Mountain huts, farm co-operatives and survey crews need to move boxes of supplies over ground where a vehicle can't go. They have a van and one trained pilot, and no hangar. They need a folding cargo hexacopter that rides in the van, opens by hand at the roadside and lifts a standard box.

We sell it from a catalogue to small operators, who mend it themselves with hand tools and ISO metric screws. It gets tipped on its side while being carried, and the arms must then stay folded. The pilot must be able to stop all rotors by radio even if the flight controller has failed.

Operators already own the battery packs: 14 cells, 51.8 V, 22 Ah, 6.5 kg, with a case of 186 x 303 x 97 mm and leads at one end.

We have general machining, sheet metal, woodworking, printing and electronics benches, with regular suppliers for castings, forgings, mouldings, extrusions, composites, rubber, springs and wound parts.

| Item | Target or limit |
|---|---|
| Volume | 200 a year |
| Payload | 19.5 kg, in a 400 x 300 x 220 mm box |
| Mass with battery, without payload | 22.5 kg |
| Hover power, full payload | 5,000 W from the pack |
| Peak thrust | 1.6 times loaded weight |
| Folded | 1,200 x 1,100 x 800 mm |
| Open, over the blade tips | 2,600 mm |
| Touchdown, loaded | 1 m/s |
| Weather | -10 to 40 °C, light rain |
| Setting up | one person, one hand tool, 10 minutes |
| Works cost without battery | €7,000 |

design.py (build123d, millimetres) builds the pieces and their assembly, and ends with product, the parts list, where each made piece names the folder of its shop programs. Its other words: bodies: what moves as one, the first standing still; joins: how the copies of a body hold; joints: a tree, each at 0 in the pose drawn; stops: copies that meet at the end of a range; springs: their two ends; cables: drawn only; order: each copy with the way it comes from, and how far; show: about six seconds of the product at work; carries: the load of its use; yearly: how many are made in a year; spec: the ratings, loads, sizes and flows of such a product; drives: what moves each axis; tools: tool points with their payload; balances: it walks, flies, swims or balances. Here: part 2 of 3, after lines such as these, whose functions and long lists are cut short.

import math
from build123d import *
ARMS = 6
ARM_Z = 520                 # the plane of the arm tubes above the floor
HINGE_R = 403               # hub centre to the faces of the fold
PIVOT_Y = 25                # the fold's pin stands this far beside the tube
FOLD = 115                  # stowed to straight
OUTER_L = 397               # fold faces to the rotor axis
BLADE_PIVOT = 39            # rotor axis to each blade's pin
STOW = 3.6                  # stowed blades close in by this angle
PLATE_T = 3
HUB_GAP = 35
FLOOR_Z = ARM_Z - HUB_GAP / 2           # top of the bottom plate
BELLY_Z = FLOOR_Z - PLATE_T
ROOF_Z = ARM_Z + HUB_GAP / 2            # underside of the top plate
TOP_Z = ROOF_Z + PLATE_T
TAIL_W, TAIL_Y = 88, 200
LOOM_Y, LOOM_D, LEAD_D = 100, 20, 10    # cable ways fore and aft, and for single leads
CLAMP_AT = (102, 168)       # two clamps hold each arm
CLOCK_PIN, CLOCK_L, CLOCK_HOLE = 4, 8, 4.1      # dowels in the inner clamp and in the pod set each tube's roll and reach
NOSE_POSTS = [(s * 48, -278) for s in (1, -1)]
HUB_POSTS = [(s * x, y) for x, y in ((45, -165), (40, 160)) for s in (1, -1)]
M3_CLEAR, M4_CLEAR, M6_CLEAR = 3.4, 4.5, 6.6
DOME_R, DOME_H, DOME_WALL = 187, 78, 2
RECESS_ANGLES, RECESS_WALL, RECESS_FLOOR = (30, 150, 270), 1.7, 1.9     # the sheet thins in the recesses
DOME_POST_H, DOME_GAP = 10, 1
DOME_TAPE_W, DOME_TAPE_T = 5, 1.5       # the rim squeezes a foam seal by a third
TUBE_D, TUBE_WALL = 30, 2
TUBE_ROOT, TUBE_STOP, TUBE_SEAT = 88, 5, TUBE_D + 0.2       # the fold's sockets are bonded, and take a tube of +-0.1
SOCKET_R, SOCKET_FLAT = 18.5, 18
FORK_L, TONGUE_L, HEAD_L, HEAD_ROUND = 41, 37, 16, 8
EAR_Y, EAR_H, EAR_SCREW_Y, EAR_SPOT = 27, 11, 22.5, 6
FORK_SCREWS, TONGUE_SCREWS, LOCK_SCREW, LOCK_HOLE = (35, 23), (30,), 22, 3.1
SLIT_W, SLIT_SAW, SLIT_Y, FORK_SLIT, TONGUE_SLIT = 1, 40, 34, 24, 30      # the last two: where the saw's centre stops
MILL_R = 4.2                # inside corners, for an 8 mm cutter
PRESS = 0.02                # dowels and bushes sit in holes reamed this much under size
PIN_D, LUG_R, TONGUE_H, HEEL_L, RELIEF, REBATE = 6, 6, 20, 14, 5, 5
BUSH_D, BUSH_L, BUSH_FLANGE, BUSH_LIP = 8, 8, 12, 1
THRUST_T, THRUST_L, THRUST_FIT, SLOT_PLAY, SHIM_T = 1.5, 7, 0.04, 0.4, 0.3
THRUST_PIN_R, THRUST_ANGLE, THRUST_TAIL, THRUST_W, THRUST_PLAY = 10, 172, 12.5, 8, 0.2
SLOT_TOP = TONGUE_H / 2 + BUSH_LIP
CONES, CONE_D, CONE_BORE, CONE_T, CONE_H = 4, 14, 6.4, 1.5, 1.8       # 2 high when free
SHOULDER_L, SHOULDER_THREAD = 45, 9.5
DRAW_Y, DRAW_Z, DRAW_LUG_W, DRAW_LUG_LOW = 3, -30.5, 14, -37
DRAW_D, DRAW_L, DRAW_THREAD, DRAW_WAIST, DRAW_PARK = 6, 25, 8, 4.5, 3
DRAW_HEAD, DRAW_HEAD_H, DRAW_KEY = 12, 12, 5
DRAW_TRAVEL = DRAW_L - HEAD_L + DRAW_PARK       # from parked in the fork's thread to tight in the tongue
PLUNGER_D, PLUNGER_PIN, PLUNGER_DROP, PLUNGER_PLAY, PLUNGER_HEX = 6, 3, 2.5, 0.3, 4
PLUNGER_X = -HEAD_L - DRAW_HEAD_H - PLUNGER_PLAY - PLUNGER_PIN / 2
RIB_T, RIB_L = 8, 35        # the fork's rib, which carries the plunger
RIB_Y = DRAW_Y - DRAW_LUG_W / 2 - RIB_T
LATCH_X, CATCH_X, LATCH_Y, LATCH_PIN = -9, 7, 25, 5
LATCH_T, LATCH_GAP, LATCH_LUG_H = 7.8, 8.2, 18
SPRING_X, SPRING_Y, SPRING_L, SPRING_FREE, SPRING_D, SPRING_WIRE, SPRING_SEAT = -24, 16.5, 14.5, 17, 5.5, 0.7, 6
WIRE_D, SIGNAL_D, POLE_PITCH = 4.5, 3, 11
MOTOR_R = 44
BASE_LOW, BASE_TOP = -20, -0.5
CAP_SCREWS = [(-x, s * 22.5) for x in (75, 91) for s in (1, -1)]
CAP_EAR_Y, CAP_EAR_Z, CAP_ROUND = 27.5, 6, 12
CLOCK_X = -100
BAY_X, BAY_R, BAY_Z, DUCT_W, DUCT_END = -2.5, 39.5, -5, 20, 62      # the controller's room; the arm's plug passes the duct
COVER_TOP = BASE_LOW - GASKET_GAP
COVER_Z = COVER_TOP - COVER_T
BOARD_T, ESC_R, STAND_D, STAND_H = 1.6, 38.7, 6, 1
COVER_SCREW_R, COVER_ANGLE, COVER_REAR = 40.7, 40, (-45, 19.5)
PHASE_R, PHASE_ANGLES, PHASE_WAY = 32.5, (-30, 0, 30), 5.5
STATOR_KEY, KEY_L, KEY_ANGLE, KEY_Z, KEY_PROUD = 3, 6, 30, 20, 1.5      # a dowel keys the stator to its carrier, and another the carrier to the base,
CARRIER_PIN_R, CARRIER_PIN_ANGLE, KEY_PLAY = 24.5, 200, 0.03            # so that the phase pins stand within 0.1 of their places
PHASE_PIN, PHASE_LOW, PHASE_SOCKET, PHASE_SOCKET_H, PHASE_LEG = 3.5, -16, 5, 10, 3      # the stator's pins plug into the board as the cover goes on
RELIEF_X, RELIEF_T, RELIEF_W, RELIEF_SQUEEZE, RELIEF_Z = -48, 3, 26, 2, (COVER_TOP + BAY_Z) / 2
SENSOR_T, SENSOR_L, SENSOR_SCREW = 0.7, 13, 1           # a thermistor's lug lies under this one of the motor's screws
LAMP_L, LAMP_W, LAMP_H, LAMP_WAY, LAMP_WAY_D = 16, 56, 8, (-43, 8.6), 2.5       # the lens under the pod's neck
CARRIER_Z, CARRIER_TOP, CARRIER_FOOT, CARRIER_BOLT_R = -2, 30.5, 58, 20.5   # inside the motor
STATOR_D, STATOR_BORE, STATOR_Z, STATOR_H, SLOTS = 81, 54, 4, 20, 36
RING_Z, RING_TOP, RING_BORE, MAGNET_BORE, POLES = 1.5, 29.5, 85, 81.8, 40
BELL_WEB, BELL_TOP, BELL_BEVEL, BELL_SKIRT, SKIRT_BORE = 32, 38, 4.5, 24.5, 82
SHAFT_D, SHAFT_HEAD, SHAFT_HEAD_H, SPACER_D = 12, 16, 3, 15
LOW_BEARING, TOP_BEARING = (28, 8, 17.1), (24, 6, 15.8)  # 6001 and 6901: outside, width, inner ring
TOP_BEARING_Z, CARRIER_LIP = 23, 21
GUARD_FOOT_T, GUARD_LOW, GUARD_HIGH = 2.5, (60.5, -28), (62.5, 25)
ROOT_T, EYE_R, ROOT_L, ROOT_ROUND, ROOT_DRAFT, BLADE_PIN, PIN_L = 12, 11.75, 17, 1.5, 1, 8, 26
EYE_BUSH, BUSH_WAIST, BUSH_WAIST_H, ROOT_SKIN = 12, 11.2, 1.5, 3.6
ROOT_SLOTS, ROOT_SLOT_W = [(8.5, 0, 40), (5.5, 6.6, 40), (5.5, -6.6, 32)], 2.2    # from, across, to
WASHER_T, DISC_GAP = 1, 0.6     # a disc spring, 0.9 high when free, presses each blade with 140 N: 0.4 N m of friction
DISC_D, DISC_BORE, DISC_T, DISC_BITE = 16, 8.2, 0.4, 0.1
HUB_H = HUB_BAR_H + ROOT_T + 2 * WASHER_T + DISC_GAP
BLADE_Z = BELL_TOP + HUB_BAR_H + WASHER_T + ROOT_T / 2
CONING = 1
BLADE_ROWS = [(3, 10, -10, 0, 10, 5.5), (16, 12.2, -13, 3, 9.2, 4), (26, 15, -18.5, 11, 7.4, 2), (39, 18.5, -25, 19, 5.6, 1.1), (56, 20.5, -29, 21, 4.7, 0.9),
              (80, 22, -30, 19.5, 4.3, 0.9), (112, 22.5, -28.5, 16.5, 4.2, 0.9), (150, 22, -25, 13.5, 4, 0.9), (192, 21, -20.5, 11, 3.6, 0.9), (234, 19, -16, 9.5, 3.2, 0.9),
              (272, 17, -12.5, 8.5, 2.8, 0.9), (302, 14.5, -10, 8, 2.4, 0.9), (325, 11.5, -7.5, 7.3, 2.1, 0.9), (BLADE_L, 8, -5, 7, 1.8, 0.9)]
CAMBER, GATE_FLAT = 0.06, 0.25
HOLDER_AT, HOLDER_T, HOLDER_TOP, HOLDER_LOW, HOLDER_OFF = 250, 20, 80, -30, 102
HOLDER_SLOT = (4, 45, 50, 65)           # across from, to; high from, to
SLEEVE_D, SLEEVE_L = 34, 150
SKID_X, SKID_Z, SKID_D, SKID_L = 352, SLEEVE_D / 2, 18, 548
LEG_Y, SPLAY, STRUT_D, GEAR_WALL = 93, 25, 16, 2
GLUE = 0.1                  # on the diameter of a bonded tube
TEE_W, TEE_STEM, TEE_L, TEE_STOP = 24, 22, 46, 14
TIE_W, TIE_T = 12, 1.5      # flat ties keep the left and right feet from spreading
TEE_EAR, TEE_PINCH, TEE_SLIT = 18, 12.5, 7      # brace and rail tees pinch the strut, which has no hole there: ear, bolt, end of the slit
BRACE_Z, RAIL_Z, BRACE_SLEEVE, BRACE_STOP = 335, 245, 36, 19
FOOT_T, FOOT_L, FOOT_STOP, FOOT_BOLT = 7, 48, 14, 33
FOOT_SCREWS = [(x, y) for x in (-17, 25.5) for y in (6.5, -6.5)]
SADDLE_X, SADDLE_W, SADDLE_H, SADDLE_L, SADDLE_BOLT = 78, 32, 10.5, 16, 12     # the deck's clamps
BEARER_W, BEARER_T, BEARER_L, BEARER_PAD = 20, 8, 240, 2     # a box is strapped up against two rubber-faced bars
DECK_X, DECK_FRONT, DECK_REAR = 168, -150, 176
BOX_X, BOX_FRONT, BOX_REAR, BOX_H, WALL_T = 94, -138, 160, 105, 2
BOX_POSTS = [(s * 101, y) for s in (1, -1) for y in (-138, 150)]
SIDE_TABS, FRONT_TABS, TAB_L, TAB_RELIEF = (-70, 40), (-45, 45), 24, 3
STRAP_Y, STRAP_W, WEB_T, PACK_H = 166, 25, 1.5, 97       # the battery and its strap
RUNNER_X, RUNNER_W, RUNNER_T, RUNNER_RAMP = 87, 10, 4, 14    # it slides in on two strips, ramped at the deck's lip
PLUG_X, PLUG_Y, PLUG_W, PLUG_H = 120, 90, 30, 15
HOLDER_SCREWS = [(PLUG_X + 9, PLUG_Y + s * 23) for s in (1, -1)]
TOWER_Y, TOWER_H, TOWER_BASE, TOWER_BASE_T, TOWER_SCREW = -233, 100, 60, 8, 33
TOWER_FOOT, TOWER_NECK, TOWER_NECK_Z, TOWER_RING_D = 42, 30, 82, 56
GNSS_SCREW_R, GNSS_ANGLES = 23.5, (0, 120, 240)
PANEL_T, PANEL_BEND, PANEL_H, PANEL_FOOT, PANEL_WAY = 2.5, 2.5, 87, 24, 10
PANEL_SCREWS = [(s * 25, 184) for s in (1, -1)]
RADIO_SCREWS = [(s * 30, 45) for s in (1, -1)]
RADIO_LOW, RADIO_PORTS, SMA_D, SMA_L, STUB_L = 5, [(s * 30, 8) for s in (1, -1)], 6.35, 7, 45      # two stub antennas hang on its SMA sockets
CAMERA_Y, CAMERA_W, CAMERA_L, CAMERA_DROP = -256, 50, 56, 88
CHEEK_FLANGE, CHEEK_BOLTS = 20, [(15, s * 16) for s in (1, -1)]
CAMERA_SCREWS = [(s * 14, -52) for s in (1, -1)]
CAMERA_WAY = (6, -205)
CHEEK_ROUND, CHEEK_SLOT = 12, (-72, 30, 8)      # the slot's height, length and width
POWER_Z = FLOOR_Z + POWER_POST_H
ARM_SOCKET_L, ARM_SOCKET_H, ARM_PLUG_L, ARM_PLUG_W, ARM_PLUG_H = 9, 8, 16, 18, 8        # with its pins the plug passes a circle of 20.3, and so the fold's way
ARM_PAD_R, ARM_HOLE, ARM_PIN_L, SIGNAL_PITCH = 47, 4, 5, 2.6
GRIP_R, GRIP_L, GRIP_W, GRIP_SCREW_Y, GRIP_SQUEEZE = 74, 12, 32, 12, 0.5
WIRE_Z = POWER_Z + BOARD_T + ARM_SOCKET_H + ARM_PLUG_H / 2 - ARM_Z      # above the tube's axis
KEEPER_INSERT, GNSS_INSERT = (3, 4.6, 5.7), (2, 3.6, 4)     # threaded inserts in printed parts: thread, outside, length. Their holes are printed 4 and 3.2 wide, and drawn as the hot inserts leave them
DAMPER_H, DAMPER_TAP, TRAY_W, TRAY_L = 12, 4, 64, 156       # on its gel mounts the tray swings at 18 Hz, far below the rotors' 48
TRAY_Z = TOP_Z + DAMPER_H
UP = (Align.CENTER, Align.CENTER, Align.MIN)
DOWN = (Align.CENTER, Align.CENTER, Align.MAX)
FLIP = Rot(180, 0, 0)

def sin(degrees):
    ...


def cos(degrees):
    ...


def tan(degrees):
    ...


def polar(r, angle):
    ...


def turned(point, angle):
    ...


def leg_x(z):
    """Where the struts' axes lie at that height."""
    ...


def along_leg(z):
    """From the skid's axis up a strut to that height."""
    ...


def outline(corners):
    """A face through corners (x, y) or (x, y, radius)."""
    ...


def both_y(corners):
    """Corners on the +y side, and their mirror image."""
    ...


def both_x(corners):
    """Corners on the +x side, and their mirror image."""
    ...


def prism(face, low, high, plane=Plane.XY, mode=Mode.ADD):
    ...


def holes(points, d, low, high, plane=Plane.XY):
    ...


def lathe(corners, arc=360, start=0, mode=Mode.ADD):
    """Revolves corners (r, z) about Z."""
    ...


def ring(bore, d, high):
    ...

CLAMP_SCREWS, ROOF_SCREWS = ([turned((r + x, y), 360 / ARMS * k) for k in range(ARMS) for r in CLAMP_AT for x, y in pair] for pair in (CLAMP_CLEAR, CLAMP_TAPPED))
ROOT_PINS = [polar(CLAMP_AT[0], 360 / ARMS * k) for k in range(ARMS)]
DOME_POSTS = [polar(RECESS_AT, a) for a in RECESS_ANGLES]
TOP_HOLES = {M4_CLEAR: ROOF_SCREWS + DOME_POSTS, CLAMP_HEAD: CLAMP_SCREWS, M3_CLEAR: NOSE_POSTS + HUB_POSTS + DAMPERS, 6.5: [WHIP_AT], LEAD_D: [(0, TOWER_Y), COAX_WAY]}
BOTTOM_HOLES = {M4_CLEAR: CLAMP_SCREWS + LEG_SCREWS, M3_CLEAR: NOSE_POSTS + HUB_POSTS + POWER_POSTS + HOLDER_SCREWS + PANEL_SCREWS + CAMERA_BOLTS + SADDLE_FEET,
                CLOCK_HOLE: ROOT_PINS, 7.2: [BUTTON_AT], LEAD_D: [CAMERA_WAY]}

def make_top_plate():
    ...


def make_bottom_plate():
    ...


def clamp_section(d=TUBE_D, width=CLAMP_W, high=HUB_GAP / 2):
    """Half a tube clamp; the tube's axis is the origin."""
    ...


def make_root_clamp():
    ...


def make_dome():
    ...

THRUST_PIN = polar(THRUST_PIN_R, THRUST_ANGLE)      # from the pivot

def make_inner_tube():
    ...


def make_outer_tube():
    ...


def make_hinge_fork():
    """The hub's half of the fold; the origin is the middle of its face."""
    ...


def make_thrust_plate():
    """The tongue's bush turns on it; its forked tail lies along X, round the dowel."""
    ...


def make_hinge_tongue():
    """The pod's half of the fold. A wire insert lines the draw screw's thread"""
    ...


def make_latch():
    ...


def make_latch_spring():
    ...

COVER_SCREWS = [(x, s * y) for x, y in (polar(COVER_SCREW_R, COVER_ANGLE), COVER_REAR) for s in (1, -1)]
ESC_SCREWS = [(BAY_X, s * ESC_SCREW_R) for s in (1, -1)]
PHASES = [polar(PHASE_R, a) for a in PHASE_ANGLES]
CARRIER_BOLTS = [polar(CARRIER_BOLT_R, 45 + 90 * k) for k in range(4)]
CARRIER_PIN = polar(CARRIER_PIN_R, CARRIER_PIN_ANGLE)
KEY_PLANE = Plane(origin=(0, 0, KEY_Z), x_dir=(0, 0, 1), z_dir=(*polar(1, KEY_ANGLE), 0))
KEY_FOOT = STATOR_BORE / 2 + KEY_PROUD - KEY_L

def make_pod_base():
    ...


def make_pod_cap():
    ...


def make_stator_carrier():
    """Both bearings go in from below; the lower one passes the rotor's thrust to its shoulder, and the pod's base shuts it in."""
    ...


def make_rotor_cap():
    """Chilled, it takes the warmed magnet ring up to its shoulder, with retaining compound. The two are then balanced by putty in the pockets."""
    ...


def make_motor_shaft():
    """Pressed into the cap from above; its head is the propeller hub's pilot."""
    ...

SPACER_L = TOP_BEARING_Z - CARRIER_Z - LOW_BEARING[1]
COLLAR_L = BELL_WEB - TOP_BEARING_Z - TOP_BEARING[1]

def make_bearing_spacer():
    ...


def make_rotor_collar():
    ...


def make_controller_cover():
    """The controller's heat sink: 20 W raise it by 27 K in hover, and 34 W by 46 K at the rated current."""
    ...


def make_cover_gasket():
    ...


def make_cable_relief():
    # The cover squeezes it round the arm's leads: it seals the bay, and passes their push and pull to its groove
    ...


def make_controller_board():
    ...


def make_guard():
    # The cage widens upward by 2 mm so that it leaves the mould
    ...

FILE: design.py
def blade_line(row, hand, side):
    """Points from the leading to the trailing edge: on the back (side = 1), the face (-1) or the mean line (0)."""
    x, front, rear, pitch, thick, edge = row
    camber, points = CAMBER * (front - rear) * min((x - BLADE_ROWS[0][0]) / 40, 1), []
    for f in (0, 0.04, 0.13, 0.3, 0.5, 0.75, 1):
        y = front + (rear - front) * f
        half = edge / 2 + (thick - edge) / 2 * 2.6 * math.sqrt(f) * (1 - f)
        points.append(Vector(x, hand * y, (x - BLADE_ROWS[0][0]) * tan(CONING) + y * tan(pitch) + camber * 4 * f * (1 - f) + side * half))
    return points


def blade_curve(points):
    return Edge.make_spline(points, parameters=[0, 0.06, 0.16, 0.32, 0.52, 0.76, 1])


def blade_loft(rows, hand, lower=0, deeper=0):
    """Through the sections of those rows; the back may be lowered, and the face by more."""
    sections = []
    for row in rows:
        back, face = ([p - Vector(0, 0, by) for p in blade_line(row, hand, side)] for side, by in ((1, lower), (-1, deeper)))
        sections.append(Wire([blade_curve(back), Edge.make_line(back[-1], face[-1]), blade_curve(face), Edge.make_line(face[0], back[0])]))
    return Solid.make_loft(sections)


def root_cores(hand):
    """Slots from below that follow the blade's back. They keep the root's walls even, and leave its ribs in line with the pull."""
    with BuildPart() as cores:
        with BuildSketch(Plane.XY.offset(-ROOT_T / 2 - 1)):
            for start, y, end in ROOT_SLOTS:
                with Locations(((start + end) / 2, hand * y)):
                    SlotOverall(end - start, ROOT_SLOT_W)
        extrude(amount=ROOT_T, taper=ROOT_DRAFT)
        add(blade_loft(BLADE_ROWS[:5], hand, ROOT_SKIN, ROOT_T), mode=Mode.INTERSECT)
    return cores.part


def bush_outside():
    """Corners (r, z) of the root's bush, whose waist keys it in the moulding."""
    return both_y([(EYE_BUSH / 2, -ROOT_T / 2), (EYE_BUSH / 2, -BUSH_WAIST_H / 2), (BUSH_WAIST / 2, -BUSH_WAIST_H / 2)])


def blade(hand):
    """Along X from its pin; hand = 1 turns counter-clockwise, seen from above."""
    with BuildPart() as piece:
        extrude(outline(both_y([(-EYE_R, EYE_R, EYE_R), (ROOT_L, EYE_R, 9)])), amount=ROOT_T / 2, taper=ROOT_DRAFT)
        fillet(piece.faces().filter_by(Plane.XY).sort_by(SortBy.AREA)[0].edges(), ROOT_ROUND)
        mirror(about=Plane.XY)
        split(bisect_by=Plane.YZ.offset(GATE_FLAT - EYE_R))
        add(blade_loft(BLADE_ROWS, hand))
        add(root_cores(hand), mode=Mode.SUBTRACT)
        lathe([(0, -ROOT_T / 2), *bush_outside(), (0, ROOT_T / 2)], mode=Mode.SUBTRACT)
    return piece.part


def make_left_blade():
    return blade(1)


def make_right_blade():
    return blade(-1)


def make_blade_holder():
    """Flat, with the tube's axis at the origin; the foam grips the tube by half a millimetre a side."""
    near, far, low, high = HOLDER_SLOT
    with BuildPart() as holder:
        with BuildSketch():
            add(outline(both_x([(13, -8, 2), (13, -18, 4), (22, HOLDER_LOW, 4), (38, HOLDER_LOW, 6), (60, 24, 20), (55, HOLDER_TOP, 10)])))
            Circle(TUBE_D / 2 - 0.5, mode=Mode.SUBTRACT)
            with Locations(*[(s * (near + far) / 2, (low + high) / 2) for s in (1, -1)]):
                RectangleRounded(far - near, high - low, 1.5, mode=Mode.SUBTRACT)
        extrude(amount=HOLDER_T)
    return holder.part


# ================= Landing gear and bay =================
STRUT_L = along_leg(BELLY_Z) - TEE_STOP - FOOT_STOP
TEE_BOLT = 32
STRUT_HOLES = [TEE_BOLT - TEE_STOP, along_leg(BELLY_Z) - FOOT_BOLT - TEE_STOP]
BRACE_L = 2 * (leg_x(BRACE_Z) - BRACE_STOP)
RAIL_L = 2 * (LEG_Y - TEE_STOP)
TIE_Z = SKID_Z + TEE_BOLT * cos(SPLAY)


def gear_tube(d, length):
    return ring(d - 2 * GEAR_WALL, d, length)


def make_strut():
    """Along Z from its foot. It is bolted at its ends and nowhere bonded, so that it can be changed from below."""
    with BuildPart() as strut:
        add(gear_tube(STRUT_D, STRUT_L))
        holes([(0, z) for z in STRUT_HOLES], M3_CLEAR, -STRUT_D, STRUT_D, Plane.XZ)
    return strut.part


def make_skid():
    return gear_tube(SKID_D, SKID_L)


def make_brace():
    return gear_tube(STRUT_D, BRACE_L)


def make_cargo_rail():
    return gear_tube(STRUT_D, RAIL_L)


def make_skid_sleeve():
    return ring(SKID_D, SLEEVE_D, SLEEVE_L)


def make_skid_tie():
    """Flat, along X from foot to foot; the struts' lower bolts hold it."""
    reach = leg_x(TIE_Z)
    with BuildPart() as tie:
        with BuildSketch():
            SlotCenterToCenter(2 * reach, TIE_W)
        extrude(amount=TIE_T)
        holes([(reach, 0), (-reach, 0)], M3_CLEAR, 0, TIE_T)
    return tie.part


def tee_plan():
    return outline(both_y([(-TEE_W / 2, TEE_W / 2, TEE_W / 2), (TEE_STOP - 1, TEE_W / 2)]))


def pinch_plan():
    return outline(both_y([(-TEE_EAR, TEE_W / 2, 2), (TEE_STOP - 1, TEE_W / 2)]))


def stem(start, stop):
    """A round socket along X for a 16 mm tube."""
    r, lead = (STRUT_D + GLUE) / 2, 0.4
    revolve(outline([(start, 0), (start, TEE_STEM / 2), (TEE_L - lead, TEE_STEM / 2), (TEE_L, TEE_STEM / 2 - lead), (TEE_L, 0)]), Axis.X)
    revolve(outline([(stop, 0), (stop, r), (TEE_L - lead, r), (TEE_L, r + lead), (TEE_L, 0)]), Axis.X, mode=Mode.SUBTRACT)


def tee(plan, through_d, bolt_at, bolt_plane):
    """One tube runs through along Z, the other ends in the stem."""
    with BuildPart() as piece:
        prism(plan, -TEE_W / 2, TEE_W / 2)
        stem(TEE_STOP - 1, TEE_STOP)
        holes([(0, 0)], through_d + GLUE, -TEE_W / 2, TEE_W / 2)
        holes([(bolt_at, 0)], M3_CLEAR, -TEE_W / 2, TEE_W / 2, bolt_plane)
    return piece.part


def make_skid_tee():
    return tee(tee_plan(), SKID_D, TEE_BOLT, Plane.XY)


def make_rail_tee():
    with BuildPart() as piece:
        add(tee(pinch_plan(), STRUT_D, -TEE_PINCH, Plane.XZ))
        with Locations((-TEE_EAR, 0)):
            Box(2 * (TEE_EAR - TEE_SLIT), SLIT_W, TEE_W, mode=Mode.SUBTRACT)
    return piece.part


def brace_tee_plan():
    """The sleeve leans with the strut; the stem points along X."""
    w, h = TEE_W / 2, BRACE_SLEEVE / 2
    corner = lambda x, y: turned((x, y), -SPLAY)
    return outline([(*corner(-TEE_EAR, -h), 3), (*corner(-TEE_EAR, h), 3), *both_y([(BRACE_STOP - 3, w, MILL_R), (BRACE_STOP - 1, w)]), (*corner(w, -h), 3)])


def make_brace_tee():
    leaning = Plane(origin=(0, 0, 0), x_dir=(0, 0, 1), z_dir=(sin(SPLAY), cos(SPLAY), 0))
    with BuildPart() as piece:
        prism(brace_tee_plan(), -TEE_W / 2, TEE_W / 2)
        stem(BRACE_STOP - 1, BRACE_STOP)
        holes([(0, 0)], STRUT_D + GLUE, -BRACE_SLEEVE, BRACE_SLEEVE, leaning)
        holes([turned((-TEE_PINCH, 0), -SPLAY)], M3_CLEAR, -TEE_W / 2, TEE_W / 2)
        with Locations(Rot(0, 0, -SPLAY) * Pos(-TEE_EAR, 0)):
            Box(2 * (TEE_EAR - TEE_SLIT), 2 * BRACE_SLEEVE, SLIT_W, mode=Mode.SUBTRACT)
    return piece.part


def leg_socket_plan():
    """Flange along X under y = 0, and the boss that leans outward from it."""
    w = TEE_W / 2
    root, end = FOOT_T * tan(SPLAY), lambda x: turned((x, -FOOT_L), SPLAY)
    return outline([(-23, 0), (-23, -FOOT_T, 1), (root - w / cos(SPLAY), -FOOT_T, MILL_R), (*end(-w), 1), (*end(w), 1), (root + w / cos(SPLAY), -FOOT_T, MILL_R), (31, -FOOT_T, 1), (31, 0)])


def make_leg_socket():
    leaning = Plane(origin=(0, 0, 0), x_dir=(0, 0, 1), z_dir=(sin(SPLAY), -cos(SPLAY), 0))
    with BuildPart() as piece:
        prism(leg_socket_plan(), -TEE_W / 2, TEE_W / 2)
        holes([(0, 0)], STRUT_D + GLUE, FOOT_STOP, FOOT_L, leaning)
        holes([turned((0, -FOOT_BOLT), SPLAY)], M3_CLEAR, -TEE_W / 2, TEE_W / 2)
        holes(FOOT_SCREWS, 4, 0, FOOT_T, Plane.XZ)
    return piece.part


def saddle_section():
    return clamp_section(STRUT_D, SADDLE_W, SADDLE_H)


def make_saddle():
    # Two of these clamp the deck to a brace
    with BuildPart() as saddle:
        prism(saddle_section(), -SADDLE_L / 2, SADDLE_L / 2, Plane.YZ)
        holes([(0, SADDLE_BOLT), (0, -SADDLE_BOLT)], M3_CLEAR, 0, SADDLE_H)
    return saddle.part


BEARER_HOLES = [(0, t * LEG_Y + s * SADDLE_BOLT) for t in (1, -1) for s in (1, -1)]


def make_freight_bearer():
    # The saddles' screws end inside it
    with BuildPart() as bearer:
        Box(BEARER_W, BEARER_L, BEARER_T, align=UP)
        holes(BEARER_HOLES, 3, 0, BEARER_T)
    return bearer.part


SADDLES = [(x, y) for x in (SADDLE_X, -SADDLE_X) for y in (LEG_Y, -LEG_Y)]
SADDLE_SCREWS = [(x, y + s * SADDLE_BOLT) for x, y in SADDLES for s in (1, -1)]
SINK_D = 6.8                # for an ISO 10642 M3 head
BOX_EDGE = BOX_POSTS[0][0] + 7


def box_slots():
    """For the walls' tabs and the battery's strap, in the sketch being built."""
    length, width, relief = TAB_L + 0.2, WALL_T + 0.2, 1.7
    sides = [Pos(s * (BOX_X + WALL_T / 2), y) * Rot(0, 0, 90) for s in (1, -1) for y in SIDE_TABS]
    with Locations(*sides, *[Pos(x, BOX_FRONT + WALL_T / 2) for x in FRONT_TABS]):
        Rectangle(length, width, mode=Mode.SUBTRACT)
        with GridLocations(length - relief, 0, 2, 1):
            SlotCenterToCenter(width, relief, rotation=90, mode=Mode.SUBTRACT)
    with Locations((0, STRAP_Y)):
        SlotCenterToCenter(STRAP_W + 1, 4, mode=Mode.SUBTRACT)


def make_deck():
    """Carries the battery; freight is strapped through the slots in its wings."""
    wing = [(BOX_EDGE, 98, 3), (150, 98, 3), (150, 61, 3), (DECK_X, 61, 3)]
    with BuildPart() as deck:
        with BuildSketch():
            add(outline(both_x([(BOX_EDGE, DECK_REAR, 6), *both_y(wing), (BOX_EDGE, DECK_FRONT, 6)])))
            box_slots()
            with Locations(*[(s * 120, y) for s in (1, -1) for y in (70, -70)]):
                SlotCenterToCenter(24, 6, mode=Mode.SUBTRACT)
            with GridLocations(90, 110, 2, 2):
                RectangleRounded(50, 60, 10, mode=Mode.SUBTRACT)
        extrude(amount=PLATE_T)
        holes(BOX_POSTS, M4_CLEAR, 0, PLATE_T)
        with Locations(Plane.XY.offset(PLATE_T)), Locations(*SADDLE_SCREWS):
            CounterSinkHole(M3_CLEAR / 2, SINK_D / 2, PLATE_T, 90)
    return deck.part


def make_box_lid():
    with BuildPart() as lid:
        with BuildSketch():
            add(outline(both_x([(BOX_EDGE, DECK_REAR, 6), (BOX_EDGE, BOX_FRONT - 7, 6)])))
            box_slots()
            with GridLocations(90, 110, 2, 2):
                RectangleRounded(60, 80, 10, mode=Mode.SUBTRACT)
        extrude(amount=WALL_T)
        holes(BOX_POSTS, M4_CLEAR, 0, WALL_T)
    return lid.part


def wall(start, end, tabs):
    """A wall of the battery box, with tabs for the deck and the lid."""
    def edge(level, out):
        return [corner for x in tabs for corner in ((x - TAB_L / 2, level), (x - TAB_L / 2, level + out), (x + TAB_L / 2, level + out), (x + TAB_L / 2, level))]
    with BuildPart() as piece:
        prism(outline([(start, 0), *edge(0, -PLATE_T), (end, 0), (end, BOX_H), *edge(BOX_H, WALL_T)[::-1], (start, BOX_H)]), 0, WALL_T)
        holes([(x + s * (TAB_L + TAB_RELIEF) / 2, level) for x in tabs for s in (1, -1) for level in (0, BOX_H)], TAB_RELIEF, 0, WALL_T)
    return piece.part


def make_box_side():
    return wall(BOX_FRONT, BOX_REAR, SIDE_TABS)


def make_box_front():
    return wall(0.2 - BOX_X, BOX_X - 0.2, FRONT_TABS)


def make_plug_holder():
    """Stands on the bottom plate; X runs through the main socket."""
    w, mid, foot = PLUG_W / 2 + 3.5, HUB_GAP / 2, HOLDER_SCREWS[0][1] - PLUG_Y + 5
    with BuildPart() as holder:
        prism(outline(both_x([(foot, 0), (foot, 4, 1), (w, 4, 1), (w, mid + PLUG_H / 2 + 3.5, 3)])), 0, 18, Plane.YZ)
        prism(outline(both_x([(PLUG_W / 2 + 0.1, mid + s * (PLUG_H / 2 + 0.1), 2) for s in (-1, 1)])), 0, 18, Plane.YZ, Mode.SUBTRACT)
        holes([(x - PLUG_X, y - PLUG_Y) for x, y in HOLDER_SCREWS], M3_CLEAR, 0, 4)
    return holder.part


# ================= Nose and tail =================
TOWER_SCREWS = [polar(TOWER_SCREW, 90 * k) for k in range(4)]
GNSS_SCREWS = [polar(GNSS_SCREW_R, a) for a in GNSS_ANGLES]


def make_antenna_tower():
    def octagon(across):
        w = across / 2
        return Rot(0, 0, 45) * outline(both_x([(0.72 * w, -w), (w, -0.72 * w), (w, 0.72 * w), (0.72 * w, w)]))
    lean = math.degrees(math.atan((TOWER_FOOT - TOWER_NECK) / 2 / (TOWER_NECK_Z - TOWER_BASE_T)))
    ring_r, ring_z = TOWER_RING_D / 2, TOWER_NECK_Z + 4
    with BuildPart() as tower:
        with BuildSketch():
            RectangleRounded(TOWER_BASE, TOWER_BASE, 8, rotation=45)
        extrude(amount=TOWER_BASE_T)
        loft([Pos(0, 0, TOWER_BASE_T) * octagon(TOWER_FOOT), Pos(0, 0, TOWER_NECK_Z) * octagon(TOWER_NECK)])
        for angle in range(45, 360, 90):
            flank = Plane(origin=(*polar(TOWER_FOOT / 2 - 0.3, angle), TOWER_BASE_T), x_dir=(*polar(1, angle + 90), 0), z_dir=(*polar(cos(lean), angle), sin(lean)))
            with BuildSketch(flank):
                with Locations(*[(4.4 * (-1) ** k, 7 + 5.1 * k) for k in range(12)]):
                    RegularPolygon(5.2, 6)
            extrude(amount=1.2)
        lathe([(0, TOWER_NECK_Z - 6), (14, TOWER_NECK_Z - 6), (ring_r, ring_z), (ring_r, TOWER_H), (0, TOWER_H)])
        lathe([(0, 0), (16, 0), (11, TOWER_NECK_Z), (19, ring_z + 3), (19, TOWER_H), (0, TOWER_H)], mode=Mode.SUBTRACT)
        for angle in GNSS_ANGLES:
            for aside in (38, 82):
                with Locations(Rot(0, 0, angle + aside) * Pos(ring_r - 5, 0, ring_z + 7.5)):
                    Box(14, 11, 7, mode=Mode.SUBTRACT)
        holes(TOWER_SCREWS, M3_CLEAR, 0, TOWER_BASE_T)
        holes(GNSS_SCREWS, GNSS_INSERT[1] - PRESS, TOWER_H - GNSS_INSERT[2] - 1, TOWER_H)
    return tower.part


def make_tail_panel():
    """The origin is on the bottom plate, under the panel's outer face."""
    t, r = PANEL_T, PANEL_BEND
    with BuildPart() as panel:
        prism(outline([(-PANEL_FOOT, 0), (0, 0, r + t), (0, PANEL_H), (-t, PANEL_H), (-t, t, r), (-PANEL_FOOT, t)]), -TAIL_W / 2, TAIL_W / 2, Plane.YZ)
        fillet(panel.edges().filter_by(Axis.Y).group_by(Axis.Z)[-1], 2)
        holes([(x, y - TAIL_Y) for x, y in PANEL_SCREWS], M3_CLEAR, 0, t)
        holes(RADIO_SCREWS, M3_CLEAR, 0, t, Plane.XZ)
        holes([(0, HUB_GAP / 2)], PANEL_WAY, 0, t, Plane.XZ)
    return panel.part


def make_camera_cheek():
    """Hangs under z = 0, on the +x side of the camera."""
    t, r, w = PANEL_T, PANEL_BEND, CAMERA_W / 2
    with BuildPart() as bracket:
        edge = w + t - CHEEK_FLANGE
        prism(outline([(edge, 0), (w + t, 0, r + t), (w + t, -CAMERA_DROP), (w, -CAMERA_DROP), (w, -t, r), (edge, -t)]), -CAMERA_L / 2, CAMERA_L / 2, Plane.XZ)
        fillet(bracket.edges().filter_by(Axis.X).group_by(Axis.Z)[0], CHEEK_ROUND)
        holes(CHEEK_BOLTS, M3_CLEAR, -t, 0)
        holes(CAMERA_SCREWS, M3_CLEAR, w, w + t, Plane.YZ)
        with BuildSketch(Plane.YZ):
            with Locations((0, CHEEK_SLOT[0])):
                SlotOverall(*CHEEK_SLOT[1:])
        extrude(amount=w + t, mode=Mode.SUBTRACT)
    return bracket.part


# ================= Bought parts =================
def screw(d, length, head, key, depth=None):
    """head: its corners (r, z) from the shank outward and up."""
    top, tip = head[-1][1], 0.12 * d
    with BuildPart() as piece:
        lathe([(0, -length), (d / 2 - tip, -length), (d / 2, tip - length), *head, (0, top)])
        with BuildSketch(Plane.XY.offset(top)):
            RegularPolygon(key / 2, 6, major_radius=False)
        extrude(amount=-(depth or 0.4 * d), mode=Mode.SUBTRACT)
    return piece.part


def cap_screw(d, length):
    r = {2: 1.9, 3: 2.75, 4: 3.5}[d]
    return screw(d, length, [(d / 2, 0), (r, 0), (r, 0.9 * d), (0.9 * r, d)], {2: 1.5, 3: 2.5, 4: 3}[d])


def button_screw(d, length):
    r, high = 0.95 * d, 0.55 * d
    return screw(d, length, [(d / 2, 0), (r, 0), (r, 0.15 * high), (0.9 * r, 0.4 * high), (0.41 * r, high)], {3: 2, 4: 2.5, 5: 3}[d])


def sunk_screw(d, length):
    return screw(d, length, [(d / 2, -0.62 * d), (1.12 * d, 0)], 2)


def hexagon(d, flats, high, collar=0):
    """A nut or a spacer, tapped through; a lock nut has a collar."""
    with BuildPart() as piece:
        with BuildSketch():
            RegularPolygon(flats / 2, 6, major_radius=False)
        extrude(amount=high)
        if collar:
            Cylinder(0.46 * flats, high + collar, align=UP)
        holes([(0, 0)], d, 0, high + collar)
    return piece.part


def shoulder_screw():
    r, end = PIN_D / 2 - 0.01, -SHOULDER_L
    return screw(5, SHOULDER_L + SHOULDER_THREAD, [(2.5, end), (r - 0.1, end), (r, end + 0.1), (r, 0), (5, 0), (5, 4), (4.5, 4.5)], 3)


def dowel(d, length):
    with BuildPart() as pin:
        Cylinder(d / 2, length, align=UP)
        chamfer(pin.edges().filter_by(GeomType.CIRCLE), d / 10)
    return pin.part


def bearing_ring(bore, d, width, outer):
    """Its seating edges are chamfered."""
    with BuildPart() as piece:
        add(ring(bore, d, width))
        chamfer(piece.edges().filter_by(GeomType.CIRCLE).group_by(SortBy.RADIUS)[-outer], 0.3)
    return piece.part


def hinge_bush():
    r = PIN_D / 2 + 0.02
    with BuildPart() as bush:
        lathe([(r, BUSH_LIP), (BUSH_FLANGE / 2, BUSH_LIP), (BUSH_FLANGE / 2, 0), (BUSH_D / 2, 0), (BUSH_D / 2, BUSH_LIP - BUSH_L), (r, BUSH_LIP - BUSH_L)])
    return bush.part


def blade_bush():
    """Stands in the blade's mould. Its knurl is left off"""
    r, half, lead = BLADE_PIN / 2 + 0.025, ROOT_T / 2, 0.3
    with BuildPart() as bush:
        lathe([*bush_outside(), *both_y([(r + lead, half), (r, half - lead)])])
    return bush.part


def cone_spring():
    """Hangs from z = 0, its small end up."""
    bore, rim = CONE_BORE / 2, CONE_D / 2
    with BuildPart() as spring:
        lathe([(bore, 0), (bore + 0.5, 0), (rim, CONE_T - CONE_H), (rim, -CONE_H), (rim - 0.5, -CONE_H), (bore, -CONE_T)])
    return spring.part

def draw_screw():
    r, waist, start, head = DRAW_D / 2, DRAW_WAIST / 2, DRAW_THREAD - DRAW_L, DRAW_HEAD / 2
    return screw(DRAW_D, DRAW_L, [(r, start), (waist, start + 0.7), (waist, 0), (head, 0), (head, DRAW_HEAD_H - 0.3), (head - 0.3, DRAW_HEAD_H)], DRAW_KEY, 4)


def plunger_body():
    """Its hexagon stands on z = 0."""
    with BuildPart() as body:
        with BuildSketch():
            RegularPolygon(4, 6, major_radius=False)
        extrude(amount=PLUNGER_HEX)
        Cylinder(PLUNGER_D / 2, RIB_T, align=DOWN)
        holes([(0, 0)], PLUNGER_PIN + 0.05, -RIB_T, PLUNGER_HEX)
    return body.part


def plunger_pin():
    """With its knob, as it rides on the draw screw's head."""
    r, tip, knob = PLUNGER_PIN / 2, RIB_Y - DRAW_Y + DRAW_HEAD / 2, PLUNGER_HEX + PLUNGER_DROP
    with BuildPart() as pin:
        lathe([(0, tip), (r, tip, 0.3), (r, knob), (4, knob), (4, knob + 4), (6, knob + 5), (6, knob + 8, 1), (0, knob + 8)])
    return pin.part


def stator():
    """Laminated core with a coil on each tooth, a keyway under one of them, and a pin for each phase."""
    r, yoke = STATOR_D / 2, STATOR_BORE / 2 + 3.5
    with BuildPart() as core:
        with BuildSketch():
            Circle(yoke)
            with PolarLocations((r + yoke) / 2 - 1, SLOTS):
                Rectangle(r - yoke + 1, 2.4)
            with PolarLocations(r - 0.6, SLOTS):
                Rectangle(1, 5.4)
            Circle(STATOR_BORE / 2, mode=Mode.SUBTRACT)
            with PolarLocations(STATOR_BORE / 2, 1, KEY_ANGLE):
                Rectangle(2 * (KEY_PROUD + 0.3), STATOR_KEY + KEY_PLAY, mode=Mode.SUBTRACT)
        extrude(amount=STATOR_H)
        with Locations((0, 0, STATOR_H / 2)), PolarLocations(yoke + 4.6, SLOTS):
            Box(7.4, 5, STATOR_H + 6)
        with Locations((0, 0, PHASE_LOW - STATOR_Z)), Locations(*PHASES):
            Cylinder(PHASE_PIN / 2, STATOR_Z - PHASE_LOW - 2, align=UP)
    return core.part


def phase_socket():
    """Stands on z = 0, with its leg in the board."""
    leg, r, bore = PHASE_LEG / 2 - 0.05, PHASE_SOCKET / 2, PHASE_PIN / 2
    with BuildPart() as piece:
        lathe([(0, -BOARD_T), (leg, -BOARD_T), (leg, 0), (r, 0), (r, PHASE_SOCKET_H), (bore + 0.5, PHASE_SOCKET_H), (bore, PHASE_SOCKET_H - 1), (bore, 1), (0, 1)])
    return piece.part


def motor_sensor():
    """Hangs from z = 0; its barrel points along X."""
    with BuildPart() as lug:
        prism(outline(both_y([(-4, 4, 4), (4, 4, 2), (6, 2), (SENSOR_L, 2)])), -SENSOR_T, 0)
        prism(outline(both_x([(2, 0), (2, -3, 1.5)])), 6, SENSOR_L, Plane.YZ)
        holes([(0, 0)], 4.3, -SENSOR_T, 0)
    return lug.part


def pod_lamp():
    """Hangs from z = 0, on the cover's rear screws."""
    with BuildPart() as lamp:
        with BuildSketch():
            with Locations((COVER_REAR[0], 0)):
                RectangleRounded(LAMP_L, LAMP_W, 6)
        extrude(amount=-LAMP_H)
        fillet(lamp.edges().group_by(Axis.Z)[0], 3)
        holes(COVER_SCREWS[2:], M3_CLEAR, -LAMP_H, 0)
        holes(COVER_SCREWS[2:], 6.5, -LAMP_H, -GUARD_FOOT_T)
    return lamp.part


def thermal_pad():
    """Dispensed on the cover, it fills the gap under the board without pressing on it."""
    with BuildPart() as pad:
        with Locations((BAY_X, 0)):
            Cylinder(ESC_R - 0.5, STAND_H, align=UP)
        holes(ESC_SCREWS, STAND_D, 0, STAND_H)
    return pad.part


def magnet_ring():
    with BuildPart() as rotor:
        add(ring(RING_BORE, 2 * MOTOR_R, RING_TOP - RING_Z))
        with Locations((0, 0, STATOR_Z - RING_Z)), PolarLocations(MAGNET_BORE / 2 + 1, POLES):
            Box(2, 5.2, STATOR_H, align=UP)
    return rotor.part


def case(length, width, high, corner):
    with BuildPart() as piece:
        with BuildSketch():
            RectangleRounded(length, width, corner)
        extrude(amount=high)
    return piece.part


def flight_controller():
    with BuildPart() as unit:
        add(case(46, 94, 17, 4))
        with Locations((0, 0, 17)):
            Box(38, 38, 14, align=UP)
    return unit.part


BATTERY_Y = (BOX_FRONT + WALL_T, STRAP_Y + 2 - WEB_T)
LEAD_X, LEAD_Y, LEAD_Z = 75, 200, (94, 76)


def battery():
    """Cased pack with a handle and the block from which its leads come; z = 0 is the deck."""
    with BuildPart() as pack:
        prism(outline(both_x([(BOX_X - 1, y, 6) for y in BATTERY_Y])), RUNNER_T, RUNNER_T + PACK_H)
        prism(outline([(25, BATTERY_Y[1]), (25, LEAD_Y + 16, 8), (LEAD_X, LEAD_Y + 16, 8), (LEAD_X, BATTERY_Y[1])]), 66, RUNNER_T + PACK_H)
        prism(outline([(-75, BATTERY_Y[1]), (-75, 200, 8), (-22, 200, 8), (-22, BATTERY_Y[1]), (-30, BATTERY_Y[1]), (-30, 192, 3), (-67, 192, 3), (-67, BATTERY_Y[1])]), 40, 60)
    return pack.part


def battery_pad():
    with BuildPart() as runner:
        prism(outline([(BATTERY_Y[0] + 1, 0), (DECK_REAR, 0), (DECK_REAR, 0.3), (DECK_REAR - RUNNER_RAMP, RUNNER_T), (BATTERY_Y[0] + 1, RUNNER_T)]), -RUNNER_W / 2, RUNNER_W / 2, Plane.YZ)
    return runner.part


def battery_strap():
    near, low, high = BATTERY_Y[1], -PLATE_T, BOX_H + WALL_T
    with BuildPart() as strap:
        prism(outline([(near, low - WEB_T, WEB_T), (DECK_REAR + WEB_T, low - WEB_T, WEB_T), (DECK_REAR + WEB_T, high + WEB_T, WEB_T), (near, high + WEB_T, WEB_T)]), -STRAP_W / 2, STRAP_W / 2, Plane.YZ)
        prism(outline([(near + WEB_T, low), (DECK_REAR, low), (DECK_REAR, high), (near + WEB_T, high)]), -STRAP_W, STRAP_W, Plane.YZ, Mode.SUBTRACT)
    return strap.part


SOCKET_L, PLUG_L, NOSE_L, SHROUD, CONTACT_D, CONTACTS = 44, 36, 16, 1.5, 7, [(7, 0), (-7, 0)]


def plug_section(inset, keyed=False):
    """A keyed section is round at one end, so that it mates one way only."""
    w, h = PLUG_W / 2 - inset, PLUG_H / 2 - inset
    round_end, square_end = (h - 0.5, 1) if keyed else (2.5, 2.5)
    return outline(both_y([(w, h, round_end), (-w, h, square_end)]))


def main_socket():
    """The airframe's half, dead when parted: its pins stand inside a shroud."""
    with BuildPart() as socket_half:
        prism(plug_section(0), 0, SOCKET_L, Plane.YZ)
        prism(plug_section(SHROUD, True), SOCKET_L - NOSE_L - 0.5, SOCKET_L, Plane.YZ, Mode.SUBTRACT)
        with Locations(Plane.YZ.offset(SOCKET_L - NOSE_L - 0.5)), Locations(*CONTACTS):
            Cylinder(CONTACT_D / 2, NOSE_L - 1.5, align=UP)
    return socket_half.part


def main_plug():
    """The battery's half: its live contacts are sleeves, sunk in the nose."""
    with BuildPart() as plug:
        prism(plug_section(SHROUD + 0.1, True), -NOSE_L, 0, Plane.YZ)
        prism(plug_section(0), 0, PLUG_L - 12, Plane.YZ)
        prism(plug_section(1.5), PLUG_L - 12, PLUG_L, Plane.YZ)
        for x in (6, 11, 16):       # grip ribs
            prism(plug_section(-0.7), x, x + 2, Plane.YZ)
        holes(CONTACTS, CONTACT_D, -NOSE_L, -1, Plane.YZ)
    return plug.part


ARM_CONTACTS = [(0, s * POLE_PITCH / 2) for s in (1, -1)]
ARM_PINS = {ARM_HOLE: ARM_CONTACTS, 1: [(s * SIGNAL_PITCH, 0) for s in (1, 0, -1)], 1.6: [(-SIGNAL_PITCH, 2.6)]}      # poles, signals, key


def arm_socket():
    """Upright on two solder tails in the power board, with sunk contacts."""
    stand_off = 0.3
    with BuildPart() as piece:
        add(Pos(0, 0, stand_off) * case(ARM_SOCKET_L, ARM_PLUG_W, ARM_SOCKET_H - stand_off, 2))
        with Locations((0, 0, stand_off)), Locations(*ARM_CONTACTS):
            Cylinder(ARM_HOLE / 2 - 0.05, stand_off + BOARD_T + 1, align=DOWN)
        for d, points in ARM_PINS.items():
            holes(points, d, 1, ARM_SOCKET_H)
    return piece.part


def arm_plug():
    """Its leads leave along X."""
    with BuildPart() as piece:
        prism(outline(both_x([(ARM_PLUG_W / 2, z, 2) for z in (0, ARM_PLUG_H)])), -ARM_SOCKET_L / 2, ARM_PLUG_L - ARM_SOCKET_L / 2, Plane.YZ)
        for d, points in ARM_PINS.items():
            with Locations(*points):
                Cylinder(d / 2, ARM_PIN_L, align=DOWN)
    return piece.part


def gnss_antenna():
    with BuildPart() as antenna:
        lathe([(0, 0), (27, 0), (27, 3), (21, 3), (18.5, 44, 2.5), (0, 44)])
        holes(GNSS_SCREWS, 2.4, 0, 3)
    return antenna.part


def flat_antenna():
    with BuildPart() as antenna:
        add(case(9, 27, 112, 2))
        Cylinder(3, 9, align=DOWN)
    return antenna.part


def data_radio():
    """Its back is y = 0, its underside 5 mm above the bottom plate."""
    with BuildPart() as radio:
        prism(outline(both_x([(TAIL_W / 2, z, 3) for z in (RADIO_LOW, 60)])), -15, 0, Plane.XZ)
        holes(RADIO_SCREWS, 3, -7, 0, Plane.XZ)
        with Locations((0, 0, RADIO_LOW)), Locations(*RADIO_PORTS):
            Cylinder(SMA_D / 2, SMA_L, align=DOWN)
    return radio.part


def stub_antenna():
    """Hangs from z = 0."""
    with BuildPart() as antenna:
        lathe([(0, -SMA_L - 1), (SMA_D / 2, -SMA_L - 1), (SMA_D / 2, 0), (4.5, 0), (4.5, -14), (3.5, -STUB_L, 2.5), (0, -STUB_L)])
    return antenna.part


CAMERA_TAIL = (CAMERA_WAY[1] - CAMERA_Y, -75, 18)   # y of the lead's way, z of the rear housing's axis, its radius


def camera():
    """Pilot's camera with a range finder under it, in its cheeks' frame."""
    w, (tail_y, tail_z, tail_r) = CAMERA_W / 2, CAMERA_TAIL
    with BuildPart() as unit:
        prism(outline([(-26, -24, 6), (28, -24, 6), (28, -94, 10), (-14, -94, 10), (-30, -62, 10)]), -w, w, Plane.YZ)
        prism(outline(both_x([(13, -90), (13, -128, 10)])), -38, 4, Plane.XZ)
        with Locations(Plane.XZ.offset(-26)), Locations((0, tail_z)):
            Cylinder(tail_r, tail_y - 26 + 16, align=DOWN)
        with Locations(Plane.XZ.offset(24)), Locations((0, -46)):
            Cylinder(12, 12, align=UP)
        holes([(0, -46)], 18, 34, 36, Plane.XZ)
        holes([(0, -114)], 16, 1, 4, Plane.XZ)
        holes(CAMERA_SCREWS, 3, w - 7, w, Plane.YZ)
        holes(CAMERA_SCREWS, 3, -w, 7 - w, Plane.YZ)
    return unit.part


def push_button():
    with BuildPart() as button:
        lathe([(0, -14), (4.75, -14), (4.75, -PLATE_T), (3.5, -PLATE_T), (3.5, 4), (2, 4), (2, 8, 0.5), (0, 8)])
    return button.part


def grommet():
    """Lines and seals a phase pin's hole in the pod's base."""
    bore, r, flange = PHASE_PIN / 2, PHASE_WAY / 2 + 0.1, PHASE_WAY / 2 + 0.6
    with BuildPart() as piece:
        lathe([(bore, BAY_Z), (r, BAY_Z), (r, BASE_TOP), (flange, BASE_TOP), (flange, BASE_TOP + 1), (bore, BASE_TOP + 1)])
    return piece.part


def plate_grommet(hole):
    """Pushed in from above, past its tapered lip."""
    r, bore, flange = hole / 2 + 0.1, hole / 2 - 2.5, hole / 2 + 1.5
    with BuildPart() as piece:
        lathe([(bore, -2), (r - 0.5, -2), (r + 0.6, 0), (r, 0), (r, PLATE_T), (flange, PLATE_T), (flange, PLATE_T + 1.5, 1), (bore, PLATE_T + 1.5)])
    return piece.part


def disc_spring():
    """Hangs from z = 0; its rim presses on the washer below."""
    low = -DISC_GAP - DISC_BITE
    with BuildPart() as spring:
        lathe([(DISC_BORE / 2, 0), (DISC_BORE / 2, -DISC_T), (DISC_D / 2, low), (DISC_D / 2, low + DISC_T)])
    return spring.part


def damper():
    with BuildPart() as mount:
        lathe([(0, 0), (5, 0), (5, DAMPER_TAP - 1), (2.5, DAMPER_H / 2, 1.5), (5, DAMPER_H - DAMPER_TAP + 1), (5, DAMPER_H), (0, DAMPER_H)])
        holes([(0, 0)], 3, 0, DAMPER_TAP)
        holes([(0, 0)], 3, DAMPER_H - DAMPER_TAP, DAMPER_H)
    return mount.part


def skid_plug():
    with BuildPart() as plug:
        r = SKID_D / 2 - GEAR_WALL + 0.3
        lathe([(0, -10), (r - 1, -10), (r, -9), (r, 0), (SKID_D / 2, 0), (SKID_D / 2, 1.5, 1), (0, 1.5)])
    return plug.part


# ================= Places =================
def at(points, z=0, frame=Location(), turn=Location()):
    return [frame * Pos(x, y, z) * turn for x, y in points]


def each(frames, *places):
    return [frame * place for frame in frames for place in places]


def facing(origin, x_dir, z_dir):
    return Plane(origin=origin, x_dir=x_dir, z_dir=z_dir).location


X, Y, Z = Vector(1, 0, 0), Vector(0, 1, 0), Vector(0, 0, 1)
ROOTS = [Rot(0, 0, 360 / ARMS * k) * Pos(0, 0, ARM_Z) for k in range(ARMS)]
FORKS = each(ROOTS, Pos(HINGE_R, 0, 0))
TONGUES = each(FORKS, Pos(0, -PIVOT_Y, 0) * Rot(0, 0, -FOLD) * Pos(0, PIVOT_Y, 0))
PODS = each(TONGUES, Pos(OUTER_L, 0, 0))
BLADE_PLACES = [Pos(0, s * BLADE_PIVOT, BLADE_Z) * Rot(0, 0, 180 + s * STOW) for s in (1, -1)]
SIDES = [Rot(0, 0, 0), Rot(0, 0, 180)]
ENDS = (1, -1)
LEGS = each(SIDES, *[Pos(SKID_X, t * LEG_Y, SKID_Z) * Rot(0, -SPLAY, 0) for t in ENDS])
SKIDS = each(SIDES, facing((SKID_X, 0, SKID_Z), X, Y))
RAIL_TEES = [leg * Pos(0, 0, along_leg(RAIL_Z)) * Rot(0, 0, -90 * t) for leg, t in zip(LEGS, ENDS * 2)]
LEG_BOLTS = (each(LEGS, *[facing((x, 0, z), X, Y) for x, z in ((0, TEE_BOLT), (TEE_PINCH, along_leg(BRACE_Z)), (0, along_leg(BELLY_Z) - FOOT_BOLT))])
             + each(RAIL_TEES, facing((-TEE_PINCH, 0, 0), X, Y)))
PIVOTS = each(FORKS, Pos(0, -PIVOT_Y, 0))
THRUST_Z = -SLOT_TOP - THRUST_T
CONE_Z = THRUST_Z - THRUST_L - SHIM_T
CONE_PLACES = [Pos(0, 0, CONE_Z - (k + k % 2) * CONE_H) * Rot(180 * (k % 2), 0, 0) for k in range(CONES)]
NUT_Z = SOCKET_FLAT - SHOULDER_L
PLUNGERS = each(FORKS, facing((PLUNGER_X, RIB_Y, DRAW_Z), X, -Y))
SENSOR = Pos(*CARRIER_BOLTS[SENSOR_SCREW], BAY_Z)
MOTOR_SCREWS = [Pos(x, y, BAY_Z - SENSOR_T * (k == SENSOR_SCREW)) * FLIP for k, (x, y) in enumerate(CARRIER_BOLTS)]
GRIPS = each(ROOTS, Pos(GRIP_R, 0, WIRE_Z))
BEARERS = [(s * SADDLE_X, 0) for s in ENDS]
LEG_GRIPS = [TEE_STEM / 2, TEE_W / 2, TEE_W / 2] * len(LEGS) + [TEE_W / 2] * len(LEGS)
# Each skid tie lies under the head of one lower bolt, and under the nut of the other
HEAD_GRIPS = [grip + TIE_T * (i in (0, 6)) for i, grip in enumerate(LEG_GRIPS)]
NUT_GRIPS = [grip + TIE_T * (i in (3, 9)) for i, grip in enumerate(LEG_GRIPS)]
TOWER, PANEL, CAMERA = Pos(0, TOWER_Y, TOP_Z), Pos(0, TAIL_Y, FLOOR_Z), Pos(0, CAMERA_Y, BELLY_Z)
ESC_Z = COVER_TOP + STAND_H
HUB_TOP = BELL_TOP + HUB_H
FC_Z = TRAY_Z + WALL_T
POWER_TOP, ESC_TOP = POWER_Z + BOARD_T, ESC_Z + BOARD_T
RECEIVER_AT, CONVERTERS = (-100, -55), [(100, -55), (-100, 55)]

if __name__ == "__main__":
    m3x5, m3x8, m3x10, m3x12, m4x8, m4x10 = (button_screw(*size) for size in ((3, 5), (3, 8), (3, 10), (3, 12), (4, 8), (4, 10)))
    m3_nut = hexagon(3, 5.5, 2.4, 1.6)

    def copies(piece, places):
        return [place * piece for place in places]

    assembly = Compound(children=[
        Pos(0, 0, BELLY_Z) * make_bottom_plate(),  # Bottom plate-1
        Pos(0, 0, ROOF_Z) * make_top_plate(),  # Top plate-1
        Pos(0, 0, TOP_Z + DOME_GAP) * make_dome(),  # Dome-1
        Pos(0, 0, TOP_Z) * ring(2 * DOME_R - DOME_WALL - DOME_TAPE_W, 2 * DOME_R - DOME_WALL + DOME_TAPE_W, DOME_TAPE_T),  # Dome seal-1
        *copies(make_root_clamp(), each(ROOTS, *[Pos(r, 0, 0) * side for r in CLAMP_AT for side in (FLIP, Location())])),  # Root clamp
        *copies(cap_screw(4, 25), at(CLAMP_SCREWS, ROOF_Z)),  # Root bolt
        *copies(m4x10, at(CLAMP_SCREWS, BELLY_Z, turn=FLIP) + at(ROOF_SCREWS, TOP_Z)),  # Plate screw
        *copies(dowel(CLOCK_PIN, CLOCK_L), at(ROOT_PINS, BELLY_Z) + each(PODS, Pos(CLOCK_X, 0, BASE_LOW))),  # Tube pin
        *copies(plate_grommet(LOOM_D), at([(0, LOOM_Y), (0, -LOOM_Y)], ROOF_Z)),  # Loom grommet
        *copies(plate_grommet(LEAD_D), at(TOP_HOLES[LEAD_D], ROOF_Z) + at(BOTTOM_HOLES[LEAD_D], BELLY_Z)),  # Lead grommet
        *copies(hexagon(3, 5.5, HUB_GAP), at(HUB_POSTS, FLOOR_Z)),  # Hub post
        *copies(hexagon(3, 5.5, HUB_GAP), at(NOSE_POSTS, FLOOR_Z)),  # Shelf post
        *copies(m3x10, at(HUB_POSTS + NOSE_POSTS, BELLY_Z, turn=FLIP) + at(HUB_POSTS + NOSE_POSTS, TOP_Z)),  # Post screw
        *copies(hexagon(4, 7, DOME_POST_H), at(DOME_POSTS, TOP_Z)),  # Dome post
        *copies(m4x8, at(DOME_POSTS, ROOF_Z, turn=FLIP)),  # Dome post screw
        *copies(button_screw(4, 6), at(DOME_POSTS, TOP_Z + DOME_POST_H + RECESS_FLOOR)),  # Dome screw

        *copies(make_inner_tube(), each(FORKS, Pos(-TUBE_STOP, 0, 0) * Rot(0, 0, 180))),  # Inner tube
        *copies(make_hinge_fork(), FORKS),  # Hinge fork
        *copies(cap_screw(3, 10), each(FORKS, *[Pos(-x, -EAR_SCREW_Y, EAR_H / 2) for x in FORK_SCREWS])),  # Fork screw
        *copies(m3x5, each(FORKS, Pos(-LOCK_SCREW, 0, SOCKET_FLAT)) + each(TONGUES, Pos(LOCK_SCREW, 0, SOCKET_FLAT))),  # Tube screw
        *copies(shoulder_screw(), each(PIVOTS, Pos(0, 0, SOCKET_FLAT))),  # Hinge screw
        *copies(make_thrust_plate(), each(PIVOTS, Pos(0, 0, THRUST_Z) * Rot(0, 0, THRUST_ANGLE))),  # Thrust plate
        *copies(dowel(CLOCK_PIN, CLOCK_L), each(PIVOTS, Pos(*THRUST_PIN, -SLOT_TOP - CLOCK_L))),  # Thrust pin
        *copies(ring(PIN_D + THRUST_FIT, BUSH_D - THRUST_FIT, THRUST_L), each(PIVOTS, Pos(0, 0, THRUST_Z - THRUST_L))),  # Thrust sleeve
        *copies(ring(PIN_D + 0.1, 12, SHIM_T), each(PIVOTS, Pos(0, 0, CONE_Z))),  # Hinge shim
        *copies(cone_spring(), each(PIVOTS, *CONE_PLACES)),  # Hinge spring
        *copies(ring(5.05, 10, 1), each(PIVOTS, Pos(0, 0, NUT_Z) * FLIP)),  # Hinge washer
        *copies(hexagon(5, 8, 4.7, 1.5), each(PIVOTS, Pos(0, 0, NUT_Z - 1) * FLIP)),  # Hinge nut
        *copies(draw_screw(), each(FORKS, facing((-HEAD_L - DRAW_TRAVEL, DRAW_Y, DRAW_Z), Y, -X))),  # Draw screw
        *copies(plunger_body(), PLUNGERS),  # Plunger body
        *copies(plunger_pin(), PLUNGERS),  # Plunger pin
        *copies(make_latch(), FORKS),  # Latch
        *copies(make_latch_spring(), each(FORKS, facing((SPRING_X, SPRING_Y, 0), X, Y))),  # Latch spring
        *copies(dowel(LATCH_PIN, LATCH_LUG_H), each(FORKS, Pos(LATCH_X, LATCH_Y, -LATCH_LUG_H / 2))),  # Latch pin
        *copies(make_hinge_tongue(), TONGUES),  # Hinge tongue
        *copies(hinge_bush(), each(TONGUES, Pos(0, -PIVOT_Y, TONGUE_H / 2), Pos(0, -PIVOT_Y, -TONGUE_H / 2) * FLIP)),  # Hinge bush
        *copies(dowel(LATCH_PIN, LATCH_LUG_H), each(TONGUES, Pos(CATCH_X, LATCH_Y, -LATCH_LUG_H / 2))),  # Catch pin
        *copies(cap_screw(3, 10), each(TONGUES, *[Pos(x, -EAR_SCREW_Y, EAR_H / 2) for x in TONGUE_SCREWS])),  # Tongue screw
        *copies(make_outer_tube(), each(TONGUES, Pos(TUBE_STOP, 0, 0))),  # Outer tube

        *copies(make_pod_base(), PODS),  # Pod base
        *copies(make_pod_cap(), PODS),  # Pod cap
        *copies(cap_screw(4, 16), each(PODS, *at(CAP_SCREWS, CAP_EAR_Z))),  # Cap screw
        *copies(grommet(), each(PODS, *at(PHASES))),  # Grommet
        *copies(make_stator_carrier(), PODS),  # Stator carrier
        *copies(dowel(STATOR_KEY, KEY_L), each(PODS, Pos(*CARRIER_PIN, BAY_Z))),  # Carrier pin
        *copies(dowel(STATOR_KEY, KEY_L), each(PODS, KEY_PLANE.offset(KEY_FOOT).location)),  # Stator key
        *copies(m4x10, each(PODS, *MOTOR_SCREWS)),  # Motor screw
        *copies(motor_sensor(), each(PODS, SENSOR)),  # Motor sensor
        *copies(stator(), each(PODS, Pos(0, 0, STATOR_Z))),  # Stator
        *copies(bearing_ring(LOW_BEARING[2], *LOW_BEARING[:2], True), each(PODS, Pos(0, 0, CARRIER_Z))),  # Lower bearing outer ring
        *copies(bearing_ring(SHAFT_D, LOW_BEARING[2], LOW_BEARING[1], False), each(PODS, Pos(0, 0, CARRIER_Z))),  # Lower bearing inner ring
        *copies(bearing_ring(TOP_BEARING[2], *TOP_BEARING[:2], True), each(PODS, Pos(0, 0, TOP_BEARING_Z))),  # Upper bearing outer ring
        *copies(bearing_ring(SHAFT_D, TOP_BEARING[2], TOP_BEARING[1], False), each(PODS, Pos(0, 0, TOP_BEARING_Z))),  # Upper bearing inner ring
        *copies(make_bearing_spacer(), each(PODS, Pos(0, 0, TOP_BEARING_Z - SPACER_L))),  # Bearing spacer
        *copies(make_rotor_collar(), each(PODS, Pos(0, 0, BELL_WEB - COLLAR_L))),  # Rotor collar
        *copies(make_motor_shaft(), PODS),  # Motor shaft
        *copies(ring(5.3, 15, 1.2), each(PODS, Pos(0, 0, CARRIER_Z - 1.2))),  # Shaft washer
        *copies(button_screw(5, 10), each(PODS, Pos(0, 0, CARRIER_Z - 1.2) * FLIP)),  # Shaft screw
        *copies(make_rotor_cap(), PODS),  # Rotor cap
        *copies(magnet_ring(), each(PODS, Pos(0, 0, RING_Z))),  # Magnet ring
        *copies(make_controller_cover(), each(PODS, Pos(0, 0, COVER_Z))),  # Controller cover
        *copies(make_cover_gasket(), each(PODS, Pos(0, 0, COVER_TOP))),  # Cover gasket
        *copies(thermal_pad(), each(PODS, Pos(0, 0, COVER_TOP))),  # Thermal pad
        *copies(make_controller_board(), each(PODS, Pos(0, 0, ESC_Z))),  # Controller board
        *copies(phase_socket(), each(PODS, *at(PHASES, ESC_TOP))),  # Phase socket
        *copies(ring(3.2, STAND_D, STAND_H), each(PODS, *at(ESC_SCREWS, COVER_TOP))),  # Controller spacer
        *copies(button_screw(3, 6), each(PODS, *at(ESC_SCREWS, ESC_TOP))),  # Controller screw
        *copies(make_cable_relief(), each(PODS, *[facing((x, 0, RELIEF_Z), Y, X) for x in (RELIEF_X - RELIEF_T, RELIEF_X)])),  # Cable relief
        *copies(make_guard(), PODS),  # Guard
        *copies(pod_lamp(), each(PODS, Pos(0, 0, COVER_Z))),  # Pod lamp
